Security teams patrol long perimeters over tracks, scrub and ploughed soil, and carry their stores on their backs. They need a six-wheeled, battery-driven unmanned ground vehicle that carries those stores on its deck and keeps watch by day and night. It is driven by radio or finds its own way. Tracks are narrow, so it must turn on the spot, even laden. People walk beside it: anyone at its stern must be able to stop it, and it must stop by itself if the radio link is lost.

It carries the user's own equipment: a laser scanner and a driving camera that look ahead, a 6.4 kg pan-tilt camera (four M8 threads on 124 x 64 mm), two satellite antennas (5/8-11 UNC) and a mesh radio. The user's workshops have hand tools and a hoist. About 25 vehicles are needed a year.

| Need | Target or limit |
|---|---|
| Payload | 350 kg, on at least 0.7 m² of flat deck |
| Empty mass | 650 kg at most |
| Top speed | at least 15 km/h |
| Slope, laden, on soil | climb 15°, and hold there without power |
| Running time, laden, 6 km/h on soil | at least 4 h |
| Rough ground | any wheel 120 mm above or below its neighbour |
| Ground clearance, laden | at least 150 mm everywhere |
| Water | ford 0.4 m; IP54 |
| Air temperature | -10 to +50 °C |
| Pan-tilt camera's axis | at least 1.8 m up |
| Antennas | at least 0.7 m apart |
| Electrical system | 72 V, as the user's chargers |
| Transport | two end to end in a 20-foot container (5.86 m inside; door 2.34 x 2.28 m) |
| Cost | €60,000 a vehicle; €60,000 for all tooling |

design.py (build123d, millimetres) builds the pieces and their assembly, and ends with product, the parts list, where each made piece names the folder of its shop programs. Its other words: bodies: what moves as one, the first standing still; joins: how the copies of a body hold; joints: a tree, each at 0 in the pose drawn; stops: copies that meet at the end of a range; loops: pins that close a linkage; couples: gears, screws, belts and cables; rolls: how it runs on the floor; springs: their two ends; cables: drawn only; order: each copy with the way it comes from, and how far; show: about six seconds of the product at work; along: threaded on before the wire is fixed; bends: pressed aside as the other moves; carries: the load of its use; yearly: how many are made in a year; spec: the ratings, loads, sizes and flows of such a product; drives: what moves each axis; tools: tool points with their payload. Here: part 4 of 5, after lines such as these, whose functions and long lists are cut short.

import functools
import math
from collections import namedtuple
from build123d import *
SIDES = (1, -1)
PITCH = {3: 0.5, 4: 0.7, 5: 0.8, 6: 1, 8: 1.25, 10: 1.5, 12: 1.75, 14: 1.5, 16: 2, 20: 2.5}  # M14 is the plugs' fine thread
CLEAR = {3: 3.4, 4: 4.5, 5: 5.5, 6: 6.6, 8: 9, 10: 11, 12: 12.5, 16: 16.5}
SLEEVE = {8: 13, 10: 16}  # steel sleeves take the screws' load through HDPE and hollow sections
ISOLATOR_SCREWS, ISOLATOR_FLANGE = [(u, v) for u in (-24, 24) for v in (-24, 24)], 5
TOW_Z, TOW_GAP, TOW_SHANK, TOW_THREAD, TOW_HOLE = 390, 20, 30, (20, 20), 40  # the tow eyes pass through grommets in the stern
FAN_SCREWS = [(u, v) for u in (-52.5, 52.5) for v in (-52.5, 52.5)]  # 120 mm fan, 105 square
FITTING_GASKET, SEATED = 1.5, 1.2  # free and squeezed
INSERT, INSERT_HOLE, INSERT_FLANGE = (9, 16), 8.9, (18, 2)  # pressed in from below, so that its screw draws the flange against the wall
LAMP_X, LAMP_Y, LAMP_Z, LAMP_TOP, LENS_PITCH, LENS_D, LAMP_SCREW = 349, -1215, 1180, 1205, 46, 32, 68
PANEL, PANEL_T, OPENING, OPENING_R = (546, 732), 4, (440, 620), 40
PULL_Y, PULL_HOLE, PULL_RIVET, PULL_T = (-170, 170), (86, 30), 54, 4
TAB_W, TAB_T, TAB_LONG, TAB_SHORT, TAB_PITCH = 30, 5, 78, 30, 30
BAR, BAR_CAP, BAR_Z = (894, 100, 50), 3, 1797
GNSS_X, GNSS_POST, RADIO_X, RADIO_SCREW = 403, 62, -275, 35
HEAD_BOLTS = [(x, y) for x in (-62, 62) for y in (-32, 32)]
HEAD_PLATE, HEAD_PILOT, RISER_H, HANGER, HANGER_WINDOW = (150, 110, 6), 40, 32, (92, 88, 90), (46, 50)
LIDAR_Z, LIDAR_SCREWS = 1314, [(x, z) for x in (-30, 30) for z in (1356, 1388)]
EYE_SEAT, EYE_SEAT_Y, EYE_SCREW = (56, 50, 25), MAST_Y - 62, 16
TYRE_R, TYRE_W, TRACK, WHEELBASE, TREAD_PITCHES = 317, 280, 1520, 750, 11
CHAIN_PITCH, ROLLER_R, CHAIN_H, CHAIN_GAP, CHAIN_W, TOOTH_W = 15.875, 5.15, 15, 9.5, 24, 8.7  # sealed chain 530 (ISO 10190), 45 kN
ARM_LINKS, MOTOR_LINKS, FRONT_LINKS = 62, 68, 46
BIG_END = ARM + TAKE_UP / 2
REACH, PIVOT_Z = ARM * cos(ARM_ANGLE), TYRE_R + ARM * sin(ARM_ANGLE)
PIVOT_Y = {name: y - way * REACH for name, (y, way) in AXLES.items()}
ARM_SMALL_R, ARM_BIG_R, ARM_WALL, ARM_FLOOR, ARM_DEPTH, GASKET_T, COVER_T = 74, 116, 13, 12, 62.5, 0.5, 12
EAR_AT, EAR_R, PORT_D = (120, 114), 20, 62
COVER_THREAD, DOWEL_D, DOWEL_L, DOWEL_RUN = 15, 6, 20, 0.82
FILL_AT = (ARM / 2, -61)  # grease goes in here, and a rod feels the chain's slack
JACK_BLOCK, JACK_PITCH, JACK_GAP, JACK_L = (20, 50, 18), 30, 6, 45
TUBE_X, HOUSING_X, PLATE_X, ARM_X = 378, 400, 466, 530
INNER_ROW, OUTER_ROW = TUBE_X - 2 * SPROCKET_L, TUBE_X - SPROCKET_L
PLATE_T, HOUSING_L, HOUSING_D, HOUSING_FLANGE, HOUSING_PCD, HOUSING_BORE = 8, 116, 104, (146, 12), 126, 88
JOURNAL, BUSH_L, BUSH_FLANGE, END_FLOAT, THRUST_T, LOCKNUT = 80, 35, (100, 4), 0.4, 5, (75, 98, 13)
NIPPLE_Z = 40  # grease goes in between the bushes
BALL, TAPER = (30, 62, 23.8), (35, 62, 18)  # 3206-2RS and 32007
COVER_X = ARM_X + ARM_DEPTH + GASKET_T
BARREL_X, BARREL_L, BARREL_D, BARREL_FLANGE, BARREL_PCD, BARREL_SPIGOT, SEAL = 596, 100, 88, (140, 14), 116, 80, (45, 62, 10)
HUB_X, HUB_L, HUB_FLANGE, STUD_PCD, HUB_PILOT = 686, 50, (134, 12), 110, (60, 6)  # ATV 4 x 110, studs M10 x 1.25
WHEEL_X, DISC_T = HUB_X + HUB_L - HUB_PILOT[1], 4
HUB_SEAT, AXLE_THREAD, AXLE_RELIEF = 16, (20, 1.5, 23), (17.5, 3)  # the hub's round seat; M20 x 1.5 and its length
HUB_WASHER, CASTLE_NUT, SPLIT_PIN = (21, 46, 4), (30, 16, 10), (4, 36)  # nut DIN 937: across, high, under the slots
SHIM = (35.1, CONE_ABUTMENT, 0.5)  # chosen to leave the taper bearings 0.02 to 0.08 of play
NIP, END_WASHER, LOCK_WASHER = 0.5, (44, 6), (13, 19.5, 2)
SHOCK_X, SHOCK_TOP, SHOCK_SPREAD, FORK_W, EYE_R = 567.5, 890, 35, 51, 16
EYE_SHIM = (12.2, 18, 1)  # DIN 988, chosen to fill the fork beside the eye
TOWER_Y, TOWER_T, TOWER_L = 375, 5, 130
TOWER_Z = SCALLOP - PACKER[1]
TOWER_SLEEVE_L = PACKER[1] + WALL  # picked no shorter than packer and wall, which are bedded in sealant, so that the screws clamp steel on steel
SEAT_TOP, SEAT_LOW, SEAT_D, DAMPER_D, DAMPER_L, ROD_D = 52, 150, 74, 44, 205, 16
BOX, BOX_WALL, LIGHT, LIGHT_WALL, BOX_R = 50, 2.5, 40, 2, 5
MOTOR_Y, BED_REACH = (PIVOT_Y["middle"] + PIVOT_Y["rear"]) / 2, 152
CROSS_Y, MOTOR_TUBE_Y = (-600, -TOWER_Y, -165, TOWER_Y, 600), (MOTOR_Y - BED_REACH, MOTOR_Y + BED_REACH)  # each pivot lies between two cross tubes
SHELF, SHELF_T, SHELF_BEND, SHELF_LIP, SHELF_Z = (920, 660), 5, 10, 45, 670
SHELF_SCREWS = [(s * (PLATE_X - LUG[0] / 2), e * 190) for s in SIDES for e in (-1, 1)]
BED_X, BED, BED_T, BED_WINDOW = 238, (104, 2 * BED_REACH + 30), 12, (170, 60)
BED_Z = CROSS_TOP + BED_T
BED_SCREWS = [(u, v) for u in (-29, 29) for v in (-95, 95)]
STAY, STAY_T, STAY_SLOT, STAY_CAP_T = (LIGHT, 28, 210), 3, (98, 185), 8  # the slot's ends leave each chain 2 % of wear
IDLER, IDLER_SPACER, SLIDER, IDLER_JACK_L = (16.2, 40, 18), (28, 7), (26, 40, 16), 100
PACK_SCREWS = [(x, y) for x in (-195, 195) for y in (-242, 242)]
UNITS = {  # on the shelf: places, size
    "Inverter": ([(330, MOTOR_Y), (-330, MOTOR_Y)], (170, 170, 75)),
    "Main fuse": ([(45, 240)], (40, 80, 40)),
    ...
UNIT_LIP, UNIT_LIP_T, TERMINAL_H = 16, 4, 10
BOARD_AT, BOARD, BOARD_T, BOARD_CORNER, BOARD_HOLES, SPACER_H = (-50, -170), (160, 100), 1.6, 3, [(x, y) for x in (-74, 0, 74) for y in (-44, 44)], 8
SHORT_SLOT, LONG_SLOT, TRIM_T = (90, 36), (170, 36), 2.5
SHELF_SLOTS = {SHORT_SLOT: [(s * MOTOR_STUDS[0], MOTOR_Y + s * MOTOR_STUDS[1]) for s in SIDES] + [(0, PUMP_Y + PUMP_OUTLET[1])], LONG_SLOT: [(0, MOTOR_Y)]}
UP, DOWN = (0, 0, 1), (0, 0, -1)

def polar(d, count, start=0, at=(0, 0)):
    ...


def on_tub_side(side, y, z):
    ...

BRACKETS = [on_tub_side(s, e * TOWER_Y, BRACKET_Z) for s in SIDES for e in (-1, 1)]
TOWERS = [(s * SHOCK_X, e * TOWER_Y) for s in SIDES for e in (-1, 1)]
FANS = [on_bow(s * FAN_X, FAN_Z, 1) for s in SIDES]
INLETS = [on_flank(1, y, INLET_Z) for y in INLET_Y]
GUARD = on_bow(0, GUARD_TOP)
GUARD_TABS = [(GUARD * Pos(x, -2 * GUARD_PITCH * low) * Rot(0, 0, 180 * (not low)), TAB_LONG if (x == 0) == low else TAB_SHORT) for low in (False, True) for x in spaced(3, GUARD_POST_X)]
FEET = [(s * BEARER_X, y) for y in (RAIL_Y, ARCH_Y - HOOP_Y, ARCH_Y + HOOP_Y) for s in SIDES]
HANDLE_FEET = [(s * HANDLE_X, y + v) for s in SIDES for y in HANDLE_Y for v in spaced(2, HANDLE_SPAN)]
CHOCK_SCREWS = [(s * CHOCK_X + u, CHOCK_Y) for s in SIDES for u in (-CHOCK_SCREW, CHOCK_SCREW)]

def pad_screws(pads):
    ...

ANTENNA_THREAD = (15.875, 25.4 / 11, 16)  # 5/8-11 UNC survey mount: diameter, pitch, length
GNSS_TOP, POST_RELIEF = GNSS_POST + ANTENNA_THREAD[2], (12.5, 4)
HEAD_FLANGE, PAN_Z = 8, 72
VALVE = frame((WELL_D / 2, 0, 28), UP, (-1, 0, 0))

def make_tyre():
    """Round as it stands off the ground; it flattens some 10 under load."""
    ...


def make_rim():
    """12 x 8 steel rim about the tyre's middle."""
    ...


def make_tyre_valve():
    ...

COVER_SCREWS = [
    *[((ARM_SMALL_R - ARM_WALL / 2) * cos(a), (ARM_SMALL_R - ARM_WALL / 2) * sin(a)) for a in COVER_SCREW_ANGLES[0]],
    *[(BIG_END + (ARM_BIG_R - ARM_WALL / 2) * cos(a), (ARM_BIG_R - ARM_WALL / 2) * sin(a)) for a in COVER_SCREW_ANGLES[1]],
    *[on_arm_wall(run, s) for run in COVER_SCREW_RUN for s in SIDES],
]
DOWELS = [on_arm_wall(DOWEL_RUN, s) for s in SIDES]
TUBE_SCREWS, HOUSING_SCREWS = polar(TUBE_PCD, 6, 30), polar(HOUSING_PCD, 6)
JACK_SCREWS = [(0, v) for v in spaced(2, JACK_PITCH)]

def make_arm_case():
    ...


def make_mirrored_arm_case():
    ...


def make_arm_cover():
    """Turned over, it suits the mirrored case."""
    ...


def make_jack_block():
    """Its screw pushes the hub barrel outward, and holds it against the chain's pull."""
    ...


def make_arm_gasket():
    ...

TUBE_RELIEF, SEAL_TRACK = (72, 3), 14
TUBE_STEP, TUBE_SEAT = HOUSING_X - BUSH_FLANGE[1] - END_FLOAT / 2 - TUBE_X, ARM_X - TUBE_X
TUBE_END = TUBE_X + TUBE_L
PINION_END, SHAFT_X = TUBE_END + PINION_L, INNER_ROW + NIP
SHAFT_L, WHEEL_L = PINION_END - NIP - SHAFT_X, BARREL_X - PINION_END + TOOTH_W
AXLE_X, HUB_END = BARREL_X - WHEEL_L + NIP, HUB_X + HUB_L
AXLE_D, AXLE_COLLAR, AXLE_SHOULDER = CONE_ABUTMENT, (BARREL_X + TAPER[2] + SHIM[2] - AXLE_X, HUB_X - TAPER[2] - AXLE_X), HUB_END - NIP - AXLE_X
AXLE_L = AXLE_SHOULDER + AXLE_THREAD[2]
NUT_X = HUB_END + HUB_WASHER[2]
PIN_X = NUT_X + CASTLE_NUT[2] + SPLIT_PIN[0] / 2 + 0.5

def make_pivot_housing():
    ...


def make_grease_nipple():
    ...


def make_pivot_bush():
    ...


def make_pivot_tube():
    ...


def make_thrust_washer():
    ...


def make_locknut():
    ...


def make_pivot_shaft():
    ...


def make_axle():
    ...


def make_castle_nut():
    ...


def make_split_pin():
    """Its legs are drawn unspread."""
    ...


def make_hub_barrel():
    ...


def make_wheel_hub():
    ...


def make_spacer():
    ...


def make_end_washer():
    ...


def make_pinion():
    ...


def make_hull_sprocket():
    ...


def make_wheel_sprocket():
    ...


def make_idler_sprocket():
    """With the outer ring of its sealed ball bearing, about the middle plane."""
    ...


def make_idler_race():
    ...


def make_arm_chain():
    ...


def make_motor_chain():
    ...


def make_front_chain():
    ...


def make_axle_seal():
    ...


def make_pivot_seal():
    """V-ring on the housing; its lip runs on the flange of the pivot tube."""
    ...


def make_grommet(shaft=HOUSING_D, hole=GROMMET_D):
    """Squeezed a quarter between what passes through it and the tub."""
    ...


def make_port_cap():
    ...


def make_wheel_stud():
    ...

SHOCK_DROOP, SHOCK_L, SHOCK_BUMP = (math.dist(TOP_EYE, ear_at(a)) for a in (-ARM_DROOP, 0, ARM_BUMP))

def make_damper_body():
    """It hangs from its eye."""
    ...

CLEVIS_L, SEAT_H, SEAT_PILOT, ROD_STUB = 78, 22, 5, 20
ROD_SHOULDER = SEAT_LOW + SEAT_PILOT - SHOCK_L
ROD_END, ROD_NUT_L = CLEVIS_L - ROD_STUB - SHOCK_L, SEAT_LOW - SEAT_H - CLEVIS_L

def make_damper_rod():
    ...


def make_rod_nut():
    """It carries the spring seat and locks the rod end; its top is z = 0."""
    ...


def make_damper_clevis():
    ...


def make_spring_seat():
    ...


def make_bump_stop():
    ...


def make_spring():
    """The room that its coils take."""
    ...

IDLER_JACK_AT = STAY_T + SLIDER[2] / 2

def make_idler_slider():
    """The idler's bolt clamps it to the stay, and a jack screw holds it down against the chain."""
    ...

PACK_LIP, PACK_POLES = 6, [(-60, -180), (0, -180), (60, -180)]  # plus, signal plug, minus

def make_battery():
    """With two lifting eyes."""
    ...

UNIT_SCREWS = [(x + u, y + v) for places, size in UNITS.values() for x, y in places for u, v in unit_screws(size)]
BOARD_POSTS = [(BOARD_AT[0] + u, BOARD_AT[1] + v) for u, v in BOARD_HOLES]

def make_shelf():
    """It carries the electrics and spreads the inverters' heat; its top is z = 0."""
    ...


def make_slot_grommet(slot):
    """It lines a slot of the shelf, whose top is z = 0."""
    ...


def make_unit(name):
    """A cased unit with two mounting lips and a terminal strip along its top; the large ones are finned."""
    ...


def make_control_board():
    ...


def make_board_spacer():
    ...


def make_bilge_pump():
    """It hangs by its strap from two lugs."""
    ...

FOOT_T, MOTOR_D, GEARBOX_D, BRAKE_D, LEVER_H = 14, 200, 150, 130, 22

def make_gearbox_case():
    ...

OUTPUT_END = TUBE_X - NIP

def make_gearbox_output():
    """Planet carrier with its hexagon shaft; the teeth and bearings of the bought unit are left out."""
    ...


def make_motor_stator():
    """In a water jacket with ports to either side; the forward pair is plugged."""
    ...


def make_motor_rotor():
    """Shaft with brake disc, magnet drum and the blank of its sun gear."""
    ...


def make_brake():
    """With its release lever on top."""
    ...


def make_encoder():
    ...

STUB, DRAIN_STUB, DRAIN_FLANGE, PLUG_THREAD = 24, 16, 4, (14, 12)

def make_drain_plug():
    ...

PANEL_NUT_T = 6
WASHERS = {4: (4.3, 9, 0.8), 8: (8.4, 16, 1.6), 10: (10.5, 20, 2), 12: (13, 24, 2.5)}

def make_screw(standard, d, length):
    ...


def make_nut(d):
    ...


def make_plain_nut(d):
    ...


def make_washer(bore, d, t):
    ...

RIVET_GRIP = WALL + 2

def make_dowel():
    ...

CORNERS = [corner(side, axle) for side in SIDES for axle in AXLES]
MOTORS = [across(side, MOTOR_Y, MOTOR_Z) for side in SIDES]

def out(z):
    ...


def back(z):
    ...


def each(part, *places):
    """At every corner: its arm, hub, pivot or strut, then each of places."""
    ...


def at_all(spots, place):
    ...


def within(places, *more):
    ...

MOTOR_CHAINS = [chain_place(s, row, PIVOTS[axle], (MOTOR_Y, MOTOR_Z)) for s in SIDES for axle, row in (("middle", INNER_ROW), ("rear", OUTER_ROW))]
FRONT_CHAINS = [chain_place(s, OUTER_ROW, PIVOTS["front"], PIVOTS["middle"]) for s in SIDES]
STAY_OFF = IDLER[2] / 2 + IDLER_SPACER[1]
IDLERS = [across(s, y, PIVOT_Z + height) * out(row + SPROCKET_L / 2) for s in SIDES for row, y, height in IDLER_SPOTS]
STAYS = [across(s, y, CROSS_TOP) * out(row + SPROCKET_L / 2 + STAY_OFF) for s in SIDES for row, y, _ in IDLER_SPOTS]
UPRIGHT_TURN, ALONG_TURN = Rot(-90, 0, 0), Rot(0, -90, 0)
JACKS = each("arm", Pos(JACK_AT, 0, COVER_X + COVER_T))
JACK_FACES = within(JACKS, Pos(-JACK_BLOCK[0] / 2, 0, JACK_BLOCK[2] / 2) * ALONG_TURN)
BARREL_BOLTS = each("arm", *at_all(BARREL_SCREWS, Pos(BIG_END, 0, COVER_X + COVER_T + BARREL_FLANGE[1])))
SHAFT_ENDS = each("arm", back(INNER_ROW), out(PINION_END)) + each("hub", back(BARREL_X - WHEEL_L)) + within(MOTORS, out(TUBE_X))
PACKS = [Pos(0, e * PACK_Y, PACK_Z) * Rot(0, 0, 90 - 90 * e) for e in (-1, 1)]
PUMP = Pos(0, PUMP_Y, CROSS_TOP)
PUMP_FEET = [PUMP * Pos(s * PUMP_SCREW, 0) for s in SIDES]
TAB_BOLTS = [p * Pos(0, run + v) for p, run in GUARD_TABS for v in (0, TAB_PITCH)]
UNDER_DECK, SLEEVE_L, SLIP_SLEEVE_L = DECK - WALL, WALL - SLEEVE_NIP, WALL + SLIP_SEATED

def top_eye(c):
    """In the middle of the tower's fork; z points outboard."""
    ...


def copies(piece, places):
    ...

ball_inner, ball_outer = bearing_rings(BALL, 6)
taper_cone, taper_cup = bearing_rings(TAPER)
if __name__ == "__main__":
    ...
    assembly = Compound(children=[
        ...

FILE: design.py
        *copies(make_screw("ISO4762", 10, 30), at_all(pad_screws(TOWERS), back(TOWER_Z - TOWER_T))),  # Tower screw
        *copies(make_grommet(), [on_tub_side(c.side, PIVOT_Y[c.axle], PIVOT_Z) for c in CORNERS]),  # Grommet
        *copies(make_pivot_housing(), each("pivot", out(HOUSING_X))),  # Pivot housing
        *copies(make_grease_nipple(), each("pivot", Pos(0, HOUSING_D / 2, HOUSING_X + NIPPLE_Z) * Rot(-90, 0, 0))),  # Grease nipple
        *copies(make_pivot_bush(), each("pivot", out(HOUSING_X), back(HOUSING_X + HOUSING_L))),  # Pivot bush
        *copies(make_screw("ISO4762", 8, 20), each("pivot", *at_all(HOUSING_SCREWS, back(PLATE_X - HOUSING_FLANGE[1])))),  # Housing screw
        *copies(make_pivot_seal(), each("pivot", out(HOUSING_X + HOUSING_L))),  # Pivot seal
        *copies(make_pivot_tube(), each("arm", out(TUBE_X))),  # Pivot tube
        *copies(make_thrust_washer(), each("arm", back(TUBE_X + TUBE_STEP))),  # Thrust washer
        *copies(make_locknut(), each("arm", out(TUBE_X + TUBE_STEP - THRUST_T - LOCKNUT[2]))),  # Locknut
        *copies(make_arm_case(), [c.arm * out(ARM_X) for c in CORNERS if c.hand > 0]),  # Arm case
        *copies(make_mirrored_arm_case(), [c.arm * out(ARM_X) for c in CORNERS if c.hand < 0]),  # Mirrored arm case
        *copies(make_screw("ISO4762", 8, 20), each("arm", *at_all(TUBE_SCREWS, out(ARM_X + ARM_FLOOR)))),  # Tube screw
        *copies(make_dowel(), each("arm", *at_all(DOWELS, out(ARM_X + ARM_DEPTH - DOWEL_L / 2)))),  # Dowel
        *copies(make_arm_gasket(), each("arm", out(ARM_X + ARM_DEPTH))),  # Arm gasket
        *copies(make_arm_cover(), [c.arm * (out(COVER_X) if c.hand > 0 else back(COVER_X + COVER_T)) for c in CORNERS]),  # Arm cover
        *copies(make_screw("ISO4762", 6, 25), each("arm", *at_all(COVER_SCREWS, out(COVER_X + COVER_T)))),  # Cover screw
        *copies(make_port_cap(), each("arm", Pos(BIG_END, 0, ARM_X))),  # Port cap
        *copies(make_drain_plug(), [c.arm * Pos(FILL_AT[0], c.hand * FILL_AT[1], COVER_X + COVER_T) for c in CORNERS]),  # Fill plug
        *copies(make_hub_barrel(), each("hub", out(BARREL_X))),  # Hub barrel
        *copies(make_washer(*WASHERS[8]), BARREL_BOLTS),  # Barrel washer
        *copies(make_screw("ISO4762", 8, 30), within(BARREL_BOLTS, out(WASHERS[8][2]))),  # Barrel screw
        *copies(make_jack_block(), JACKS),  # Jack block
        *copies(make_screw("ISO4762", 8, 30), within(JACKS, *at_all(JACK_SCREWS, out(JACK_BLOCK[2])))),  # Block screw
        *copies(make_screw("ISO4017", 8, JACK_L), within(JACK_FACES, out(JACK_L - JACK_BLOCK[0] - JACK_GAP))),  # Barrel jack
        *copies(make_plain_nut(8), JACK_FACES),  # Barrel jack nut
        *copies(ball_outer, each("arm", out(TUBE_X), out(TUBE_END - BALL[2]))),  # Ball bearing outer
        *copies(ball_inner, each("arm", out(TUBE_X), out(TUBE_END - BALL[2]))),  # Ball bearing inner
        *copies(taper_cup, each("hub", out(BARREL_X), out(HUB_X - TAPER[2]))),  # Taper cup
        *copies(taper_cone, each("hub", out(BARREL_X), out(HUB_X - TAPER[2]))),  # Taper cone
        *copies(make_axle_seal(), each("hub", out(HUB_X))),  # Axle seal
        *copies(make_pivot_shaft(), each("arm", out(SHAFT_X))),  # Pivot shaft
        *copies(make_pinion(), each("arm", back(PINION_END))),  # Pinion
        *copies(make_hull_sprocket(), each("arm", out(OUTER_ROW)) + [c.arm * out(INNER_ROW) for c in CORNERS if c.axle == "middle"] + within(MOTORS, out(INNER_ROW), out(OUTER_ROW))),  # Hull sprocket
        *copies(make_spacer(), [c.arm * out(INNER_ROW) for c in CORNERS if c.axle != "middle"]),  # Spacer
        *copies(make_end_washer(), SHAFT_ENDS),  # End washer
        *copies(make_washer(*LOCK_WASHER), within(SHAFT_ENDS, out(END_WASHER[1]))),  # Lock washer
        *copies(make_screw("ISO4017", 12, 30), within(SHAFT_ENDS, out(END_WASHER[1] + LOCK_WASHER[2]))),  # End screw
        *copies(make_axle(), each("hub", out(AXLE_X))),  # Axle
        *copies(make_washer(*SHIM), each("hub", out(BARREL_X + TAPER[2]))),  # Shim
        *copies(make_wheel_sprocket(), each("hub", out(BARREL_X - WHEEL_L))),  # Wheel sprocket
        *copies(make_arm_chain(), each("arm", out(PINION_END - TOOTH_W / 2))),  # Arm chain
        *copies(make_wheel_hub(), each("hub", out(HUB_X))),  # Wheel hub
        *copies(make_washer(*HUB_WASHER), each("hub", out(HUB_END))),  # Hub washer
        *copies(make_castle_nut(), each("hub", out(NUT_X) * Rot(0, 0, 30))),  # Castle nut
        *copies(make_split_pin(), each("hub", Pos(CASTLE_NUT[0] / 2, 0, PIN_X) * Rot(0, 90, 0))),  # Split pin
        *copies(make_wheel_stud(), each("hub", *at_all(polar(STUD_PCD, 4, 45), out(WHEEL_X - HUB_FLANGE[1])))),  # Wheel stud
        *copies(make_rim(), each("hub", out(TRACK / 2))),  # Rim
        *copies(make_tyre_valve(), each("hub", out(TRACK / 2) * VALVE)),  # Tyre valve
        *copies(make_tyre(), each("hub", out(TRACK / 2))),  # Tyre
        *copies(make_nut(10), each("hub", *at_all(polar(STUD_PCD, 4, 45), out(WHEEL_X + DISC_T)))),  # Wheel nut
        *copies(make_damper_body(), each("strut", Pos())),  # Damper body
        *copies(make_damper_rod(), each("strut", Pos())),  # Damper rod
        *copies(make_spring_seat(), each("strut", out(SEAT_LOW - SHOCK_L))),  # Spring seat
        *copies(make_bump_stop(), each("strut", out(ROD_SHOULDER))),  # Bump stop

        *copies(make_rod_nut(), each("strut", out(SEAT_LOW - SEAT_H - SHOCK_L))),  # Rod nut
        *copies(make_damper_clevis(), each("strut", out(-SHOCK_L))),  # Damper clevis
        *copies(make_spring(), each("strut", out(SEAT_LOW - SHOCK_L))),  # Spring
        *copies(make_screw("ISO4017", 12, 90), [c.arm * Pos(EAR_AT[0], c.hand * EAR_AT[1], COVER_X + COVER_T) for c in CORNERS]),  # Low eye bolt
        *copies(make_washer(*EYE_SHIM), [p for c in CORNERS for p in (c.arm * Pos(EAR_AT[0], c.hand * EAR_AT[1]) * back(COVER_X), top_eye(c) * back(FORK_W / 2))]),  # Eye shim
        *copies(make_washer(*WASHERS[12]), [top_eye(c) * out(FORK_W / 2 + TOWER_T) for c in CORNERS]),  # Eye washer
        *copies(make_screw("ISO4017", 12, 80), [top_eye(c) * out(FORK_W / 2 + TOWER_T + WASHERS[12][2]) for c in CORNERS]),  # Top eye bolt
        *copies(make_nut(12), [p for c in CORNERS for p in (c.arm * Pos(EAR_AT[0], c.hand * EAR_AT[1]) * back(ARM_X), top_eye(c) * back(-FORK_W / 2 - TOWER_T))]),  # Eye nut
        *copies(make_gearbox_case(), MOTORS),  # Gearbox case
        *copies(make_gearbox_output(), MOTORS),  # Gearbox output
        *copies(make_motor_stator(), MOTORS),  # Motor stator
        *copies(make_motor_rotor(), MOTORS),  # Motor rotor
        *copies(make_brake(), MOTORS),  # Brake
        *copies(make_encoder(), MOTORS),  # Encoder
        *copies(make_screw("ISO4762", 10, 25), at_all([(s * BED_X + u, MOTOR_Y + v) for s in SIDES for u, v in BED_SCREWS], out(BED_Z + FOOT_T))),  # Motor screw
        *copies(make_motor_chain(), MOTOR_CHAINS),  # Motor chain
        *copies(make_front_chain(), FRONT_CHAINS),  # Front chain
        *copies(make_idler_sprocket(), IDLERS),  # Idler sprocket
        *copies(make_idler_race(), IDLERS),  # Idler race
        *copies(make_washer(CLEAR[16], *IDLER_SPACER), within(IDLERS, out(IDLER[2] / 2))),  # Idler spacer
        *copies(make_idler_slider(), within(IDLERS, out(STAY_OFF + STAY_T))),  # Idler slider
        *copies(make_screw("ISO4017", 16, 45), within(IDLERS, back(-IDLER[2] / 2))),  # Idler bolt
        *copies(make_screw("ISO4017", 10, IDLER_JACK_L), within(IDLERS, Pos(0, SLIDER[1] / 2 + IDLER_JACK_L, STAY_OFF + IDLER_JACK_AT) * UPRIGHT_TURN)),  # Idler jack
        *copies(make_plain_nut(10), within(STAYS, Pos(0, STAY[2] + STAY_CAP_T, IDLER_JACK_AT) * UPRIGHT_TURN)),  # Idler jack nut
        *copies(make_battery(), PACKS),  # Battery
        *copies(make_washer(*WASHERS[8]), within(PACKS, *at_all(PACK_SCREWS, out(PACK_LIP)))),  # Battery washer
        *copies(make_screw("ISO4762", 8, 16), within(PACKS, *at_all(PACK_SCREWS, out(PACK_LIP + WASHERS[8][2])))),  # Battery screw
        PUMP * make_bilge_pump(),  # Bilge pump-1
        *copies(make_screw("ISO4762", 5, 10), at_all(UNIT_SCREWS, out(SHELF_Z + UNIT_LIP_T))),  # Unit screw
        out(SHELF_Z) * make_shelf(),  # Shelf-1
        *copies(make_slot_grommet(SHORT_SLOT), at_all(SHELF_SLOTS[SHORT_SLOT], out(SHELF_Z))),  # Short grommet
        *copies(make_slot_grommet(LONG_SLOT), at_all(SHELF_SLOTS[LONG_SLOT], out(SHELF_Z))),  # Long grommet
        *copies(make_screw("ISO4762", 8, 16), at_all(SHELF_SCREWS, out(SHELF_Z)) + within(PUMP_FEET, out(4))),  # Lug screw
        *copies(make_unit("Inverter"), at_all(UNITS["Inverter"][0], out(SHELF_Z))),  # Inverter
        *copies(make_unit("Main fuse"), at_all(UNITS["Main fuse"][0], out(SHELF_Z))),  # Main fuse
        *copies(make_unit("Charge fuse"), at_all(UNITS["Charge fuse"][0], out(SHELF_Z))),  # Charge fuse
        *copies(make_unit("Charge contactor"), at_all(UNITS["Charge contactor"][0], out(SHELF_Z))),  # Charge contactor
        *copies(make_unit("Fuse block"), at_all(UNITS["Fuse block"][0], out(SHELF_Z))),  # Fuse block
        *copies(make_unit("Earth bar"), at_all(UNITS["Earth bar"][0], out(SHELF_Z))),  # Earth bar
        *copies(make_unit("Contactor"), at_all(UNITS["Contactor"][0], out(SHELF_Z))),  # Contactor
        *copies(make_unit("Busbar"), at_all(UNITS["Busbar"][0], out(SHELF_Z))),  # Busbar
        *copies(make_unit("Converter 24 V"), at_all(UNITS["Converter 24 V"][0], out(SHELF_Z))),  # Converter 24 V
        *copies(make_unit("Converter 12 V"), at_all(UNITS["Converter 12 V"][0], out(SHELF_Z))),  # Converter 12 V
        *copies(make_unit("Safety relay"), at_all(UNITS["Safety relay"][0], out(SHELF_Z))),  # Safety relay
        *copies(make_unit("Computer"), at_all(UNITS["Computer"][0], out(SHELF_Z))),  # Computer
        *copies(make_unit("Ethernet switch"), at_all(UNITS["Ethernet switch"][0], out(SHELF_Z))),  # Ethernet switch
        *copies(make_unit("Navigation unit"), at_all(UNITS["Navigation unit"][0], out(SHELF_Z))),  # Navigation unit
        *copies(make_board_spacer(), at_all(BOARD_POSTS, out(SHELF_Z))),  # Board spacer
        Pos(*BOARD_AT, SHELF_Z + SPACER_H) * make_control_board(),  # Control board-1
        *copies(make_screw("ISO4762", 3, 16), at_all(BOARD_POSTS, out(SHELF_Z + SPACER_H + BOARD_T))),  # Board screw
    ])


# ---------------------------------------------------------------- the product
KHAKI, HULL, WHITE, BLACK, RED = "#a89868 paint", "#a0925e plastic", "#ecebdd paint", "black paint", "#9c1c20 paint"
STEEL, S355, ALU, C45, ALLOY = "mild steel S235", "structural steel S355", "aluminium 6061-T6", "steel C45", "alloy steel 42CrMo4"


def made(material, finish, *names, **more):
    return {name: {"folder": name.lower().replace(" ", "_"), "material": material, "finish": finish, **more} for name in names}


def bought(what, finish, material, grams, **more):
    return {"bought": what, "finish": finish, "material": material, "grams": grams, **more}


def standard(what, *names, **more):
    return {name: {"bought": what, **more} for name in names}


def thread(male, d, pitch, start, end):
    return {"male": male, "d": d, "pitch": pitch, "from": list(start), "to": list(end)}


def sockets(d, depth, spots, along=UP):
    return [thread(False, d, PITCH[d], p, Vector(p) + Vector(along) * depth) for p in spots]


def stub(d, length=STUB):
    return [thread(True, d, 1.5, (0, 0, 0), (0, 0, -length))]


def panel_nut(d):
    return bought(f"lock nut M{d} x 1.5", "nickel", "brass", d, threads=[thread(False, d, 1.5, (0, 0, 0), (0, 0, PANEL_NUT_T))])


def gasket(d):
    return bought(f"flat sealing ring {d} x {round(1.4 * d)} x {FITTING_GASKET}", "black rubber", "rubber NBR", 1)


def sleeve(d, length):
    return bought(f"spacer sleeve {SLEEVE[d]} x {CLEAR[d]} x {length}", "zinc steel", "steel", round(0.006 * (SLEEVE[d] ** 2 - CLEAR[d] ** 2) * length))


GEAR_MOTOR = "water-cooled permanent-magnet servo motor 72 V 5 kW at 3000 rpm, 6500 at most, 16 N m rated, 24 N m peak, with two-stage planetary gearbox 20:1, 24 V 20 N m spring brake with release lever, and encoder"
PAN_TILT = "pan-tilt camera 24 V 40 W IP66 with infrared lamp, stepper motors, 60:1 worm gears and slip ring"
DAMPER, ROD_EYE, LIDAR = "coil-over damper, 83 stroke, 12 mm eye", "damper rod end M12 x 1.25, 12 mm eye", "laser scanner 270 degrees 24 V 10 W IP67"
BALL_BEARING, TAPER_BEARING = "double-row ball bearing 3206-2RS C3 30 x 62 x 23.8", "taper roller bearing 32007 35 x 62 x 18"
IDLER_UNIT, ISOLATOR = "idler sprocket 15 teeth for chain 530, on a sealed ball bearing, 16 bore", "flange-mounted battery isolator switch 96 V 300 A IP67, lockable, with sealing tape"
PIECES = {
    **made("HDPE", HULL, "Tub", "Lid", "Tower packer"),
    **made("aluminium 5052-H32", KHAKI, "Deck panel"),
    **made("aluminium 5052-H32", "aluminium", "Shelf"),
    **made("rubber EPDM", "black rubber", "Buffer"),
    **made("foam", "black rubber", "Panel gasket"),  # closed-cell EPDM
    **made("card", "card", "Arm gasket"),
    **made("phosphor bronze", "bronze", "Pivot bush"),
    **made("FR4", "green plastic", "Control board"),
    **made(STEEL, BLACK, "Frame lug", "Post cap", "Frame pad", "End pad", "Battery rail", "Stay cap"),
    **made(S355, BLACK, "Side plate", "Cross tube", "Spine", "Tower beam", "Deck post", "Idler stay", "Tow block"),
    **made("aluminium 6061-T4", BLACK, "Handle"),
    **made(STEEL, KHAKI, "Foot", "Mast", "Mast cheek", "Crossbar", "Crossbar cap", "Hanger", "Tower", "Long tab", "Short tab"),
    **made(S355, KHAKI, "Deck rail", "Arch post", "Hoop", "Low rung", "Middle rung", "Top rung", "Guard rail", "Guard upright", "Guard post"),
    **made(C45, "zinc steel", "End washer", "Idler slider"),
    **made("stainless steel 304", "stainless steel", "Thrust washer"),
    **made(ALU, KHAKI, "Deck chock", "Camera seat", "Antenna post", "Head plate", "Bracket base", "Bracket web", "Bracket top", "Bracket end", "Bracket cheek", "Arm case", "Mirrored arm case", "Arm cover"),
    **made(ALU, "aluminium", "Deck bearer", "Spacer", "Pivot housing", "Backing plate", "Handle plate", "Bracket plate"),
    **made(ALU, RED, "Spring seat"),
    **made(ALU, BLACK, "Head riser"),
    **made("aluminium 7075-T6", KHAKI, "Hub barrel", "Jack block"),
    **made(ALLOY, "blackened steel", "Pinion", "Hull sprocket", "Wheel sprocket"),
    **made(ALLOY, "zinc steel", "Wheel hub"),
    **made(C45, "nickel", "Pivot tube", threads=[thread(True, LOCKNUT[0], 2, (0, 0, 0), (0, 0, TUBE_STEP - TUBE_RELIEF[1]))]),
    **made(ALLOY, "steel", "Pivot shaft"),
    **made(ALLOY, "steel", "Axle", threads=[thread(True, *AXLE_THREAD[:2], (0, 0, AXLE_SHOULDER + AXLE_RELIEF[1]), (0, 0, AXLE_L))]),
    **made("spring steel", "#3a3634 paint", "Spring"),
    **made(S355, BLACK, "Motor tube", "Motor bed"),
    "Lid seal": bought("EPDM edge seal with hollow crown and sprung carrier, for 4 to 8 mm walls, 7.8 m loop", "black rubber", "rubber EPDM", 2100),
    "Latch": bought("over-centre draw latch with adjustable loop, spring clip type", "#c9bc94 paint", "stainless steel 304", 120),
    "Keeper": bought("keeper for draw latch", "#c9bc94 paint", "stainless steel 304", 15),
    "Lamp": bought("three-lens LED lamp 24 V 9 W IP67", "#d8d2b4 plastic", "PC", 220, threads=sockets(4, 11, [(s * LAMP_SCREW, 0, 0) for s in SIDES], DOWN)),
    "Flush pull": bought("flush pull handle 126 x 46, closed cup with sealing tape", "#3a3222 paint", "aluminium", 80),
    "Lashing eye": bought("eye nut M10 with long collar, 30 mm eye", KHAKI, "steel", 150, threads=sockets(10, 19, [(0, 0, 0)])),
    "Cable hood": bought("deck junction box IP67 with keyed plugs, M32 stub", "#1d1c22 plastic", "PA6", 450, threads=stub(32)),
    "Gland": bought("cable gland M16 x 1.5, long thread", "black plastic", "PA6", 9, threads=stub(16, 16)),
    "Gland nut": panel_nut(16), "Small panel nut": panel_nut(22), "Large panel nut": panel_nut(32),
    "Gland gasket": gasket(16), "Small gasket": gasket(22), "Large gasket": gasket(32),
    "Slip seal": bought("rubber washer 16 x 50 x 3", "black rubber", "rubber EPDM", 6), "Slip sleeve": sleeve(10, SLIP_SLEEVE_L),
    "Insert": bought("flanged blind press-in insert M6, 9 x 16, knurled", "brass", "brass", 8, threads=sockets(6, INSERT[1] - 2, [(0, 0, 0)], DOWN)),
    "Small wall sleeve": sleeve(8, SLEEVE_L), "Large wall sleeve": sleeve(10, SLEEVE_L), "Tower sleeve": sleeve(10, TOWER_SLEEVE_L), "Head spacer": sleeve(8, RISER_H), "Crossbar sleeve": sleeve(8, BAR[2] - BOX_WALL),
    "Lidar": bought(LIDAR, WHITE, "aluminium", 950, threads=sockets(5, 10, [(x, 0, z - LIDAR_Z) for x, z in LIDAR_SCREWS], (0, -1, 0))),
    "Lidar window": bought(LIDAR, "black plastic", "PC", 150),
    "Drive camera": bought("Ethernet camera 12 V 4 W IP67", BLACK, "aluminium", 260, threads=sockets(5, 12, [(s * EYE_SCREW, 0, 0) for s in SIDES])),
    "GNSS antenna": bought("GNSS survey antenna 5 V, 5/8-11 mount", "#f1efe6 plastic", "ASA", 420, threads=[thread(False, *ANTENNA_THREAD[:2], (0, 0, 0), (0, 0, 22))]),
    "Radio": bought("mesh radio 12 V 15 W with two whips and two-channel fail-safe radio stop", "#15161c paint", "aluminium", 850, threads=sockets(6, 12, [(s * RADIO_SCREW, 0, 0) for s in SIDES])),
    "Head base": bought(PAN_TILT, WHITE, "aluminium", 2000, threads=sockets(8, HEAD_FLANGE, [(x, y, 0) for x, y in HEAD_BOLTS])),
    "Head body": bought(PAN_TILT, WHITE, "aluminium", 2200),
    "Head pods": bought(PAN_TILT, WHITE, "aluminium", 2200),
    "Camera window": bought(PAN_TILT, "#3c3d2e plastic", "glass", 20),
    "Infrared window": bought(PAN_TILT, "#8b8578 plastic", "glass", 20),
    "Stop button": bought("emergency stop button 22 mm IP67, pull to release", "red plastic", "PA6", 45, threads=stub(22)),
    "Contact block": bought("clip-on switch block, two break contacts 24 V 2 A", "black plastic", "PA6", 30),
    "Isolator handle": bought(ISOLATOR, "red plastic", "PA6-GF30", 80),
    "Isolator body": bought(ISOLATOR, "black plastic", "PA6-GF30", 420, threads=sockets(5, 12, [(u, v, 0) for u, v in ISOLATOR_SCREWS], DOWN)),
    "Release handle": bought("locking pull handle M22, sealed, for two Bowden cables", "yellow plastic", "PA6-GF30", 90, threads=stub(22)),
    "Tow eye": bought("forged screw-in towing eye M20, 30 mm shank", "zinc steel", "steel", 420, threads=[thread(True, 20, PITCH[20], (0, 0, 0), (0, 0, -TOW_THREAD[1]))]),
    "Radiator": bought("radiator 120 x 160 x 45 with header tank and coolant pump 24 V 10 W", "black paint", "aluminium", 900),
    "Fan": bought("fan 24 V 24 W 120 x 120 x 38 IP68", "black plastic", "PBT-GF30", 300),
    "Fan cowl": bought("louvred vent cowl 150 x 150 IP54 with filter mat and sealing tape", HULL, "ASA", 190, threads=sockets(4, 12, [(u, v, 0) for u, v in FAN_SCREWS])),
    "Bilge outlet": bought("skin fitting M22 with flap, for 19 mm hose", "black plastic", "PA6", 15, threads=stub(22)),
    "Charge socket": bought("charge socket 84 V 40 A IP67 with pilot contacts and cap", "black plastic", "PA6", 110, threads=stub(32)),
    "Drain socket": bought("drain socket M22 x 1.5, tapped M14 x 1.5", "brass", "brass", 50, threads=[*stub(22, DRAIN_STUB), thread(False, PLUG_THREAD[0], 1.5, (0, 0, DRAIN_FLANGE), (0, 0, -DRAIN_STUB))]),
    **{name: bought("screw plug M14 x 1.5 with captive seal", "brass", "brass", 20, threads=stub(*PLUG_THREAD)) for name in ("Drain plug", "Fill plug")},
    "Grease nipple": bought("grease nipple DIN 71412 A M6", "zinc steel", "steel", 3, threads=[thread(True, 6, PITCH[6], (0, 0, 0), (0, 0, -6))]),
    "Tyre valve": bought("snap-in tyre valve TR412", "black rubber", "rubber EPDM", 8),
    "Grommet": bought("rubber grommet 116 x 104 for 6 to 10 mm walls", "black rubber", "rubber EPDM", 45),
    "Tow grommet": bought("rubber grommet 40 x 30 for 6 to 10 mm walls", "black rubber", "rubber EPDM", 12),
    "Bump stop": bought("bump rubber 40 x 50 for 16 mm rods", "black rubber", "rubber NR", 40),
    "Short grommet": bought("oval rubber grommet 90 x 36 for 5 mm plate", "black rubber", "rubber EPDM", 9),
    "Long grommet": bought("oval rubber grommet 170 x 36 for 5 mm plate", "black rubber", "rubber EPDM", 15),
    "Head sleeve": bought("rubber cable sleeve 24 x 14 x 70 with flange", "black rubber", "rubber EPDM", 26),
    "Radio sleeve": bought("rubber cable sleeve 20 x 6 x 49 with flange", "black rubber", "rubber EPDM", 18),
    "Pivot seal": bought("V-ring seal for 104 mm shafts", "black rubber", "rubber NBR", 20),
    "Axle seal": bought("two-lip shaft seal 45 x 62 x 10", "black rubber", "rubber NBR", 20),
    "Port cap": bought("rubber-coated steel end cap 62 x 8", "black rubber", "rubber NBR", 22),
    "Locknut": bought("locknut KM15 M75 x 2", "blackened steel", "steel", 290, threads=[thread(False, LOCKNUT[0], 2, (0, 0, 0), (0, 0, LOCKNUT[2]))]),
    "Ball bearing outer": bought(BALL_BEARING, "steel", "steel", 170), "Ball bearing inner": bought(BALL_BEARING, "steel", "steel", 120),
    "Taper cup": bought(TAPER_BEARING, "steel", "steel", 85), "Taper cone": bought(TAPER_BEARING, "steel", "steel", 140),
    "Idler sprocket": bought(IDLER_UNIT, "zinc steel", "steel", 230), "Idler race": bought(IDLER_UNIT, "steel", "steel", 40),
    "Idler spacer": bought("spacer 28 x 16.5 x 7", "zinc steel", "steel", 22),
    "Lock washer": bought("wedge-locking washer pair M12, 13 x 19.5 x 2", "zinc steel", "steel", 3),
    "Hub washer": bought("hardened washer 21 x 46 x 4", "zinc steel", "steel", 41),
    "Castle nut": bought("castle nut DIN 937 M20 x 1.5", "zinc steel", "steel", 45, threads=[thread(False, *AXLE_THREAD[:2], (0, 0, 0), (0, 0, CASTLE_NUT[1]))]),
    "Split pin": bought("split pin ISO 1234 4 x 36", "zinc steel", "steel", 4),
    "Eye shim": bought("shim ring DIN 988 12 x 18 x 1", "steel", "steel", 1),
    "Shim": bought("precision shim ring 35 x 40 x 0.5", "steel", "steel", 1),
    **{name: bought(f"sealed roller chain 530, 45 kN, {links} links", "blackened steel", "steel", 20 * links) for name, links in (("Arm chain", ARM_LINKS), ("Motor chain", MOTOR_LINKS), ("Front chain", FRONT_LINKS))},
    "Wheel stud": bought("knurled wheel stud M10 x 1.25 x 30", "zinc steel", "steel", 32, threads=[thread(True, 10, 1.25, (0, 0, HUB_FLANGE[1]), (0, 0, 30))]),
    "Rim": bought("ATV steel rim 12 x 8, 4 x 110", BLACK, "steel", 3600),
    "Tyre": bought("ATV tyre 25 x 11-12, block tread", "#4a423c plastic", "rubber NR", 10400),
    "Damper body": bought(DAMPER, RED, "aluminium", 750), "Damper rod": bought(DAMPER, "chrome", "steel", 300, threads=[thread(True, 12, 1.25, (0, 0, ROD_END), (0, 0, ROD_END + ROD_STUB + ROD_NUT_L + 4))]),
    "Rod nut": bought("long lock nut M12 x 1.25", "chrome", "steel", 150, threads=[thread(False, 12, 1.25, (0, 0, 0), (0, 0, -ROD_NUT_L))]),
    "Damper clevis": bought(ROD_EYE, RED, "aluminium", 160, threads=[thread(False, 12, 1.25, (0, 0, CLEVIS_L), (0, 0, CLEVIS_L - ROD_STUB - 4))]),
    "Gearbox case": bought(GEAR_MOTOR, "grey paint", "cast iron", 10000), "Gearbox output": bought(GEAR_MOTOR, "steel", "steel", 5000, threads=sockets(12, 26, [(0, 0, OUTPUT_END)], DOWN)),
    "Motor stator": bought(GEAR_MOTOR, "aluminium", "aluminium", 11000), "Motor rotor": bought(GEAR_MOTOR, "steel", "steel", 6000),
    "Brake": bought(GEAR_MOTOR, "dark grey paint", "steel", 2600), "Encoder": bought(GEAR_MOTOR, "black plastic", "aluminium", 150),
    "Battery": bought("LiFePO4 battery pack 72 V 75 Ah 200 A with fuse, protection board, thermistors and lifting eyes", "dark grey paint", "steel", 55000),
    "Bilge pump": bought("bilge pump 24 V 40 W with float switch and strap", "#2a5aa8 plastic", "ABS", 420),
    "Inverter": bought("motor inverter 72 V 150 A peak, CAN, with battery current limit and safe torque off", "aluminium", "aluminium", 2400),
    "Main fuse": bought("fuse 250 A 125 V in holder", "#c8581e plastic", "PA6-GF30", 220),
    "Charge fuse": bought("fuse 50 A 125 V in holder", "#c8581e plastic", "PA6-GF30", 70),
    "Fuse block": bought("twelve-way blade fuse block 24 V 30 A with return bar", "black plastic", "PA6-GF30", 190),
    "Earth bar": bought("earth bar with six studs", "brass", "brass", 160),
    "Contactor": bought("contactor box 72 V 350 A with precharge, auxiliary fuses and insulation monitor, coil 24 V", "black plastic", "PA6-GF30", 650),
    "Charge contactor": bought("two-pole contactor 96 V 50 A with auxiliary break contacts, coil 24 V", "black plastic", "PA6-GF30", 300),
    "Busbar": bought("negative busbar 400 A with cover", "black plastic", "copper", 300),
    "Converter 24 V": bought("DC-DC converter 72 V to 24 V 500 W", "aluminium", "aluminium", 1500),
    "Converter 12 V": bought("DC-DC converter 24 V to 12 V 120 W", "aluminium", "aluminium", 350),
    "Safety relay": bought("two-channel safety relay 24 V 6 A", "yellow plastic", "PA6", 280),
    "Computer": bought("fanless vehicle computer 24 V 60 W, CAN and Ethernet", "dark grey paint", "aluminium", 3200),
    "Ethernet switch": bought("Ethernet switch 8 ports 24 V 8 W with powered ports", "#2a5aa8 paint", "aluminium", 450),
    "Navigation unit": bought("dual-antenna GNSS and inertial unit 12 V 4 W", RED, "aluminium", 250),
    "Cable tie": bought("cable tie 4.8 x 200", "#d8d2b4 plastic", "PA6", 1),
    "Panel spacer": bought("spacer 12 x 6.4 x 2", "stainless steel", "stainless steel 304", 1.3),
    "Board spacer": bought("spacer 6 x 3.2 x 8", "white plastic", "PA6", 0.2),
    # Screws are class 8.8 or better with a zinc-flake coat, black where they show. Those without a locking nut get thread locker, as do the pivots' locknuts; those through the hull are bedded on sealant.
    **standard(f"RIVET 4x{RIVET_GRIP}", "Rivet"), **standard(f"RIVET 4x{PULL_T + PANEL_T}", "Pull rivet"),  # closed-end multi-grip blind rivets
    **standard("ISO2338 6x20", "Dowel"), **standard("ORING 28x2", "Lens ring"), **standard("NYLON M4", "Lamp washer", "Inlet washer"),
    **standard("ISO7380 M4x16", "Lamp screw", finish=KHAKI), **standard("ISO7380 M4x16", "Inlet screw"), **standard("ISO7380 M6x16", "Panel screw"), **standard("ISO7380 M8x25", "Guard screw"),
    **standard("ISO4762 M3x16", "Board screw"), **standard("ISO4762 M4x80", "Fan screw"), **standard("ISO4762 M5x10", "Unit screw"), **standard("ISO4762 M5x12", "Lidar screw"), **standard("ISO4762 M5x40", "Camera screw"),
    **standard("ISO4762 M5x20", "Isolator screw"), **standard("ISO4762 M6x25", "Cover screw"), **standard("ISO4762 M6x12", "Radio screw"),
    **standard("ISO4762 M8x16", "Lug screw", "Battery screw"), **standard("ISO4762 M8x20", "Deck screw", "Housing screw", "Tube screw"),
    **standard("ISO4762 M8x25", "Handle screw", "Bracket screw"), **standard("ISO4762 M8x30", "Barrel screw", "Block screw"), **standard("ISO4762 M8x100", "Head screw"),
    **standard("ISO4762 M10x25", "Foot screw", "Motor screw"), **standard("ISO4762 M10x30", "Tower screw"), **standard("ISO4762 M10x20", "Post screw"),
    **standard("ISO4017 M10x25", "Floor screw"), **standard("ISO4017 M12x30", "End screw"), **standard("ISO4017 M16x45", "Idler bolt"),
    **standard(f"ISO4017 M8x{JACK_L}", "Barrel jack"), **standard("ISO4032 M8", "Barrel jack nut"), **standard(f"ISO4017 M10x{IDLER_JACK_L}", "Idler jack"), **standard("ISO4032 M10", "Idler jack nut"),
    **standard("ISO4017 M12x80", "Top eye bolt"), **standard("ISO4017 M12x90", "Low eye bolt"),
    **standard("ISO10511 M10x1.25", "Wheel nut"), **standard("ISO7040 M12", "Eye nut"),
    **standard("ISO7089 M8", "Battery washer", "Barrel washer"), **standard("ISO7089 M12", "Eye washer"),
    **{name: bought("wide sealing washer M8, 8.4 x 24 x 2", "blackened steel", "steel", 6) for name in ("Deck washer", "Guard washer")},
    "Floor washer": bought("wide washer M10, 10.5 x 50 x 3", "zinc steel", "steel", 44),
}
PIECES["Antenna post"]["threads"] = [thread(True, *ANTENNA_THREAD[:2], (0, 0, GNSS_POST), (0, 0, GNSS_TOP))]


def one(name, k=0):
    return f"{name}-{k + 1}"


def some(name, count, first=0):
    return [one(name, first + k) for k in range(count)]


def set_of(name, count, k):
    return some(name, count, count * k)


def vec(v):
    return [round(c, 4) for c in v]


def point(place, *at):
    return vec((place * Pos(*at)).position)


def way_of(place, *along):
    return vec(Vector(point(place, *along)) - place.position)


def put(names, way=UP, travel=60):
    return {"put": [names] if isinstance(names, str) else names, "from": vec(Vector(way)), "travel": travel}


def steer(names, *moves):
    """Several straight moves, from the place outward."""
    return {"put": [names] if isinstance(names, str) else names, "path": [vec(Vector(m)) for m in moves]}


def group(name, steps, way=UP, travel=100):
    return [{"group": name, "steps": steps}, put("@" + name, way, travel)]


def wrapped(names):
    return {"put": names, "in_place": "threaded"}


def joined(how, a, others):
    return [[a, b, how] for b in others]


def shaft_end(k):
    return [one(name, k) for name in ("End washer", "Lock washer", "End screw")]


bodies, joins, joints, stops, loops, couples, springs, bends = {"hull": ["Tub-1"]}, [], [], [], [], [], [], []
FORWARD, AFT, PORT, STARBOARD = (0, -1, 0), (0, 1, 0), (1, 0, 0), (-1, 0, 0)
BOW_OUT, STERN_OUT = Vector(way_of(GUARD, *UP)), Vector(way_of(FANS[0], *UP))

# Tub, with its fittings, guard and side brackets. Steel is MIG welded, aluminium TIG welded.
order = [{"put": ["Tub-1"]}]
INLET_OUT = Vector(way_of(INLETS[0], *UP))
order += [put([*some("Small gasket", 2), "Large gasket-1", *some("Fan cowl", 2), *some("Tow grommet", 2)], STERN_OUT), put(["Release handle-1", "Bilge outlet-1", "Charge socket-1", "Isolator handle-1"], STERN_OUT)]
order += [put([*some("Small panel nut", 2), "Large panel nut-1", "Isolator body-1", *some("Fan", 2)], -STERN_OUT, 30), put(some("Isolator screw", 4), STERN_OUT, 25), put(some("Radiator", 2), -STERN_OUT, 30), put(some("Fan screw", 8), -STERN_OUT, 105)]
order += [put(some("Fan cowl", 2, 2), INLET_OUT), put(some("Inlet washer", 8), -INLET_OUT, 10), put(some("Inlet screw", 8), -INLET_OUT, 20)]
order += [put(some("Small gasket", 2, 2), DOWN), put(some("Drain socket", 2), DOWN), put(some("Small panel nut", 2, 2), UP, 30), put(some("Drain plug", 2), DOWN)]
DECK_SLEEVES = len(HANDLE_FEET + CHOCK_SCREWS)
order += [put(some("Small wall sleeve", len(TAB_BOLTS), DECK_SLEEVES), BOW_OUT, 20)]
guard_tabs = [one("Long tab" if run == TAB_LONG else "Short tab", [r for _, r in GUARD_TABS[:k]].count(run)) for k, (_, run) in enumerate(GUARD_TABS)]
guard_down = way_of(GUARD, 0, -1, 0)
order += group("guard", [{"put": ["Guard rail-1"]}, put(some("Guard upright", 4), guard_down), put("Guard rail-2", guard_down), put(some("Guard upright", 4, 4), guard_down), put("Guard rail-3", guard_down),
                         put(some("Guard post", 6), -BOW_OUT), put(guard_tabs, -BOW_OUT)], BOW_OUT)
order += [put(some("Backing plate", 6), -BOW_OUT, 30), put(some("Guard washer", 12), BOW_OUT, 10), put(some("Guard screw", 12), BOW_OUT, 25)]
for k in range(8):
    joins += joined("weld", one("Guard upright", k), some("Guard rail", 2, k // 4))
for k, tab in enumerate(guard_tabs):
    joins += joined("weld", one("Guard post", k), [tab, one("Guard rail", 2 * (k // 3))])
for k, place in enumerate(BRACKETS):
    outward, base, webs, top, end = Vector(way_of(place, *UP)), one("Bracket base", k), set_of("Bracket web", 2, k), one("Bracket top", k), one("Bracket end", k)
    cheeks = set_of("Bracket cheek", 2, k)
    order += [put(some("Small wall sleeve", 4, DECK_SLEEVES + len(TAB_BOLTS) + 4 * k), outward, 20)]
    order += group(f"bracket {k + 1}", [{"put": [base]}, put(webs, outward), put(top, outward), put(end, outward), put(cheeks, way_of(place, 0, 1, 0))], outward)
    order += [put(one("Bracket plate", k), -outward, 10), put(set_of("Bracket screw", 4, k), -outward, 25)]
    joins += [[a, b, "weld"] for a in (base, end) for b in (*webs, top)] + joined("weld", top, cheeks)
order += [put(some("Grommet", 3), PORT, 20), put(some("Grommet", 3, 3), STARBOARD, 20)]

# Frame
cross_tubes, tie_tubes, LIFT = some("Cross tube", len(CROSS_Y)), some("Cross tube", 2, len(CROSS_Y)), (0, 0, 900)
motor_tubes, spine_tubes = some("Motor tube", 2), (cross_tubes[:2], cross_tubes[-2:])
order += group("frame", [
    {"put": ["Side plate-1"]}, put(cross_tubes + motor_tubes + some("Frame lug", 2), STARBOARD), put("Side plate-2", STARBOARD), put(some("Frame lug", 4, 2)), put(some("Frame pad", 2) + some("End pad", 4), DOWN), put(some("Spine", 4)),
    put(some("Motor bed", 2)), put(some("Idler stay", 6)), put(some("Stay cap", 6)), put(some("Tow block", 2), AFT), put(some("Battery rail", 4)), put(tie_tubes),
    put(some("Tower beam", 2)), put(some("Frame pad", 4, 2), DOWN), put(some("Deck post", 4)), put(some("Post cap", 4)),
], UP, 900)
joins += joined("weld", cross_tubes[1], some("Frame lug", 2, 4))
for k in range(2):
    joins += joined("weld", one("Side plate", k), cross_tubes + motor_tubes + tie_tubes + set_of("Frame lug", 2, k) + some("Tower beam", 2)) + joined("weld", one("Motor bed", k), motor_tubes)
    joins += [[spine, other, "weld"] for spine in set_of("Spine", 2, k) for other in spine_tubes[k] + set_of("Battery rail", 2, k)]
    joins += [[pad, tube, "weld"] for pad, tube in zip([one("Frame pad", k), *set_of("End pad", 2, k)], (motor_tubes[0], cross_tubes[0], cross_tubes[-1]))]
    joins += [[stay, tube, "weld"] for stay, tube in zip(set_of("Idler stay", 3, k), (cross_tubes[1], *motor_tubes))]
    joins += [[stay, cap, "weld"] for stay, cap in zip(set_of("Idler stay", 3, k), set_of("Stay cap", 3, k))] + [[one("Spine", 2 + k), one("Tow block", k), "weld"]]
for k in range(4):
    joins += joined("weld", one("Tower beam", k % 2), [one("Frame pad", 2 + k), one("Deck post", k)]) + [[one("Deck post", k), one("Post cap", k), "weld"], [one("Post cap", k), one("Buffer", k), "glue"]]
order += [put(some("Slip sleeve", 12, len(FEET)), DOWN, 20), put(some("Slip seal", 12, len(FEET)), DOWN, 10), put(some("Floor washer", 12), DOWN, 10), put(some("Floor screw", 12), DOWN, 30), put(some("Buffer", 4))]
order += [put(some("Tow eye", 2), STERN_OUT, 70)]
for k, side in enumerate(SIDES):
    order += [steer(set_of(name, count, k), (0, 0, -drop), (300 * side, 0, 0)) for name, count, drop in (("Tower packer", 2, 40), ("Tower sleeve", 4, 40), ("Tower", 2, 40), ("Tower screw", 4, 85))]
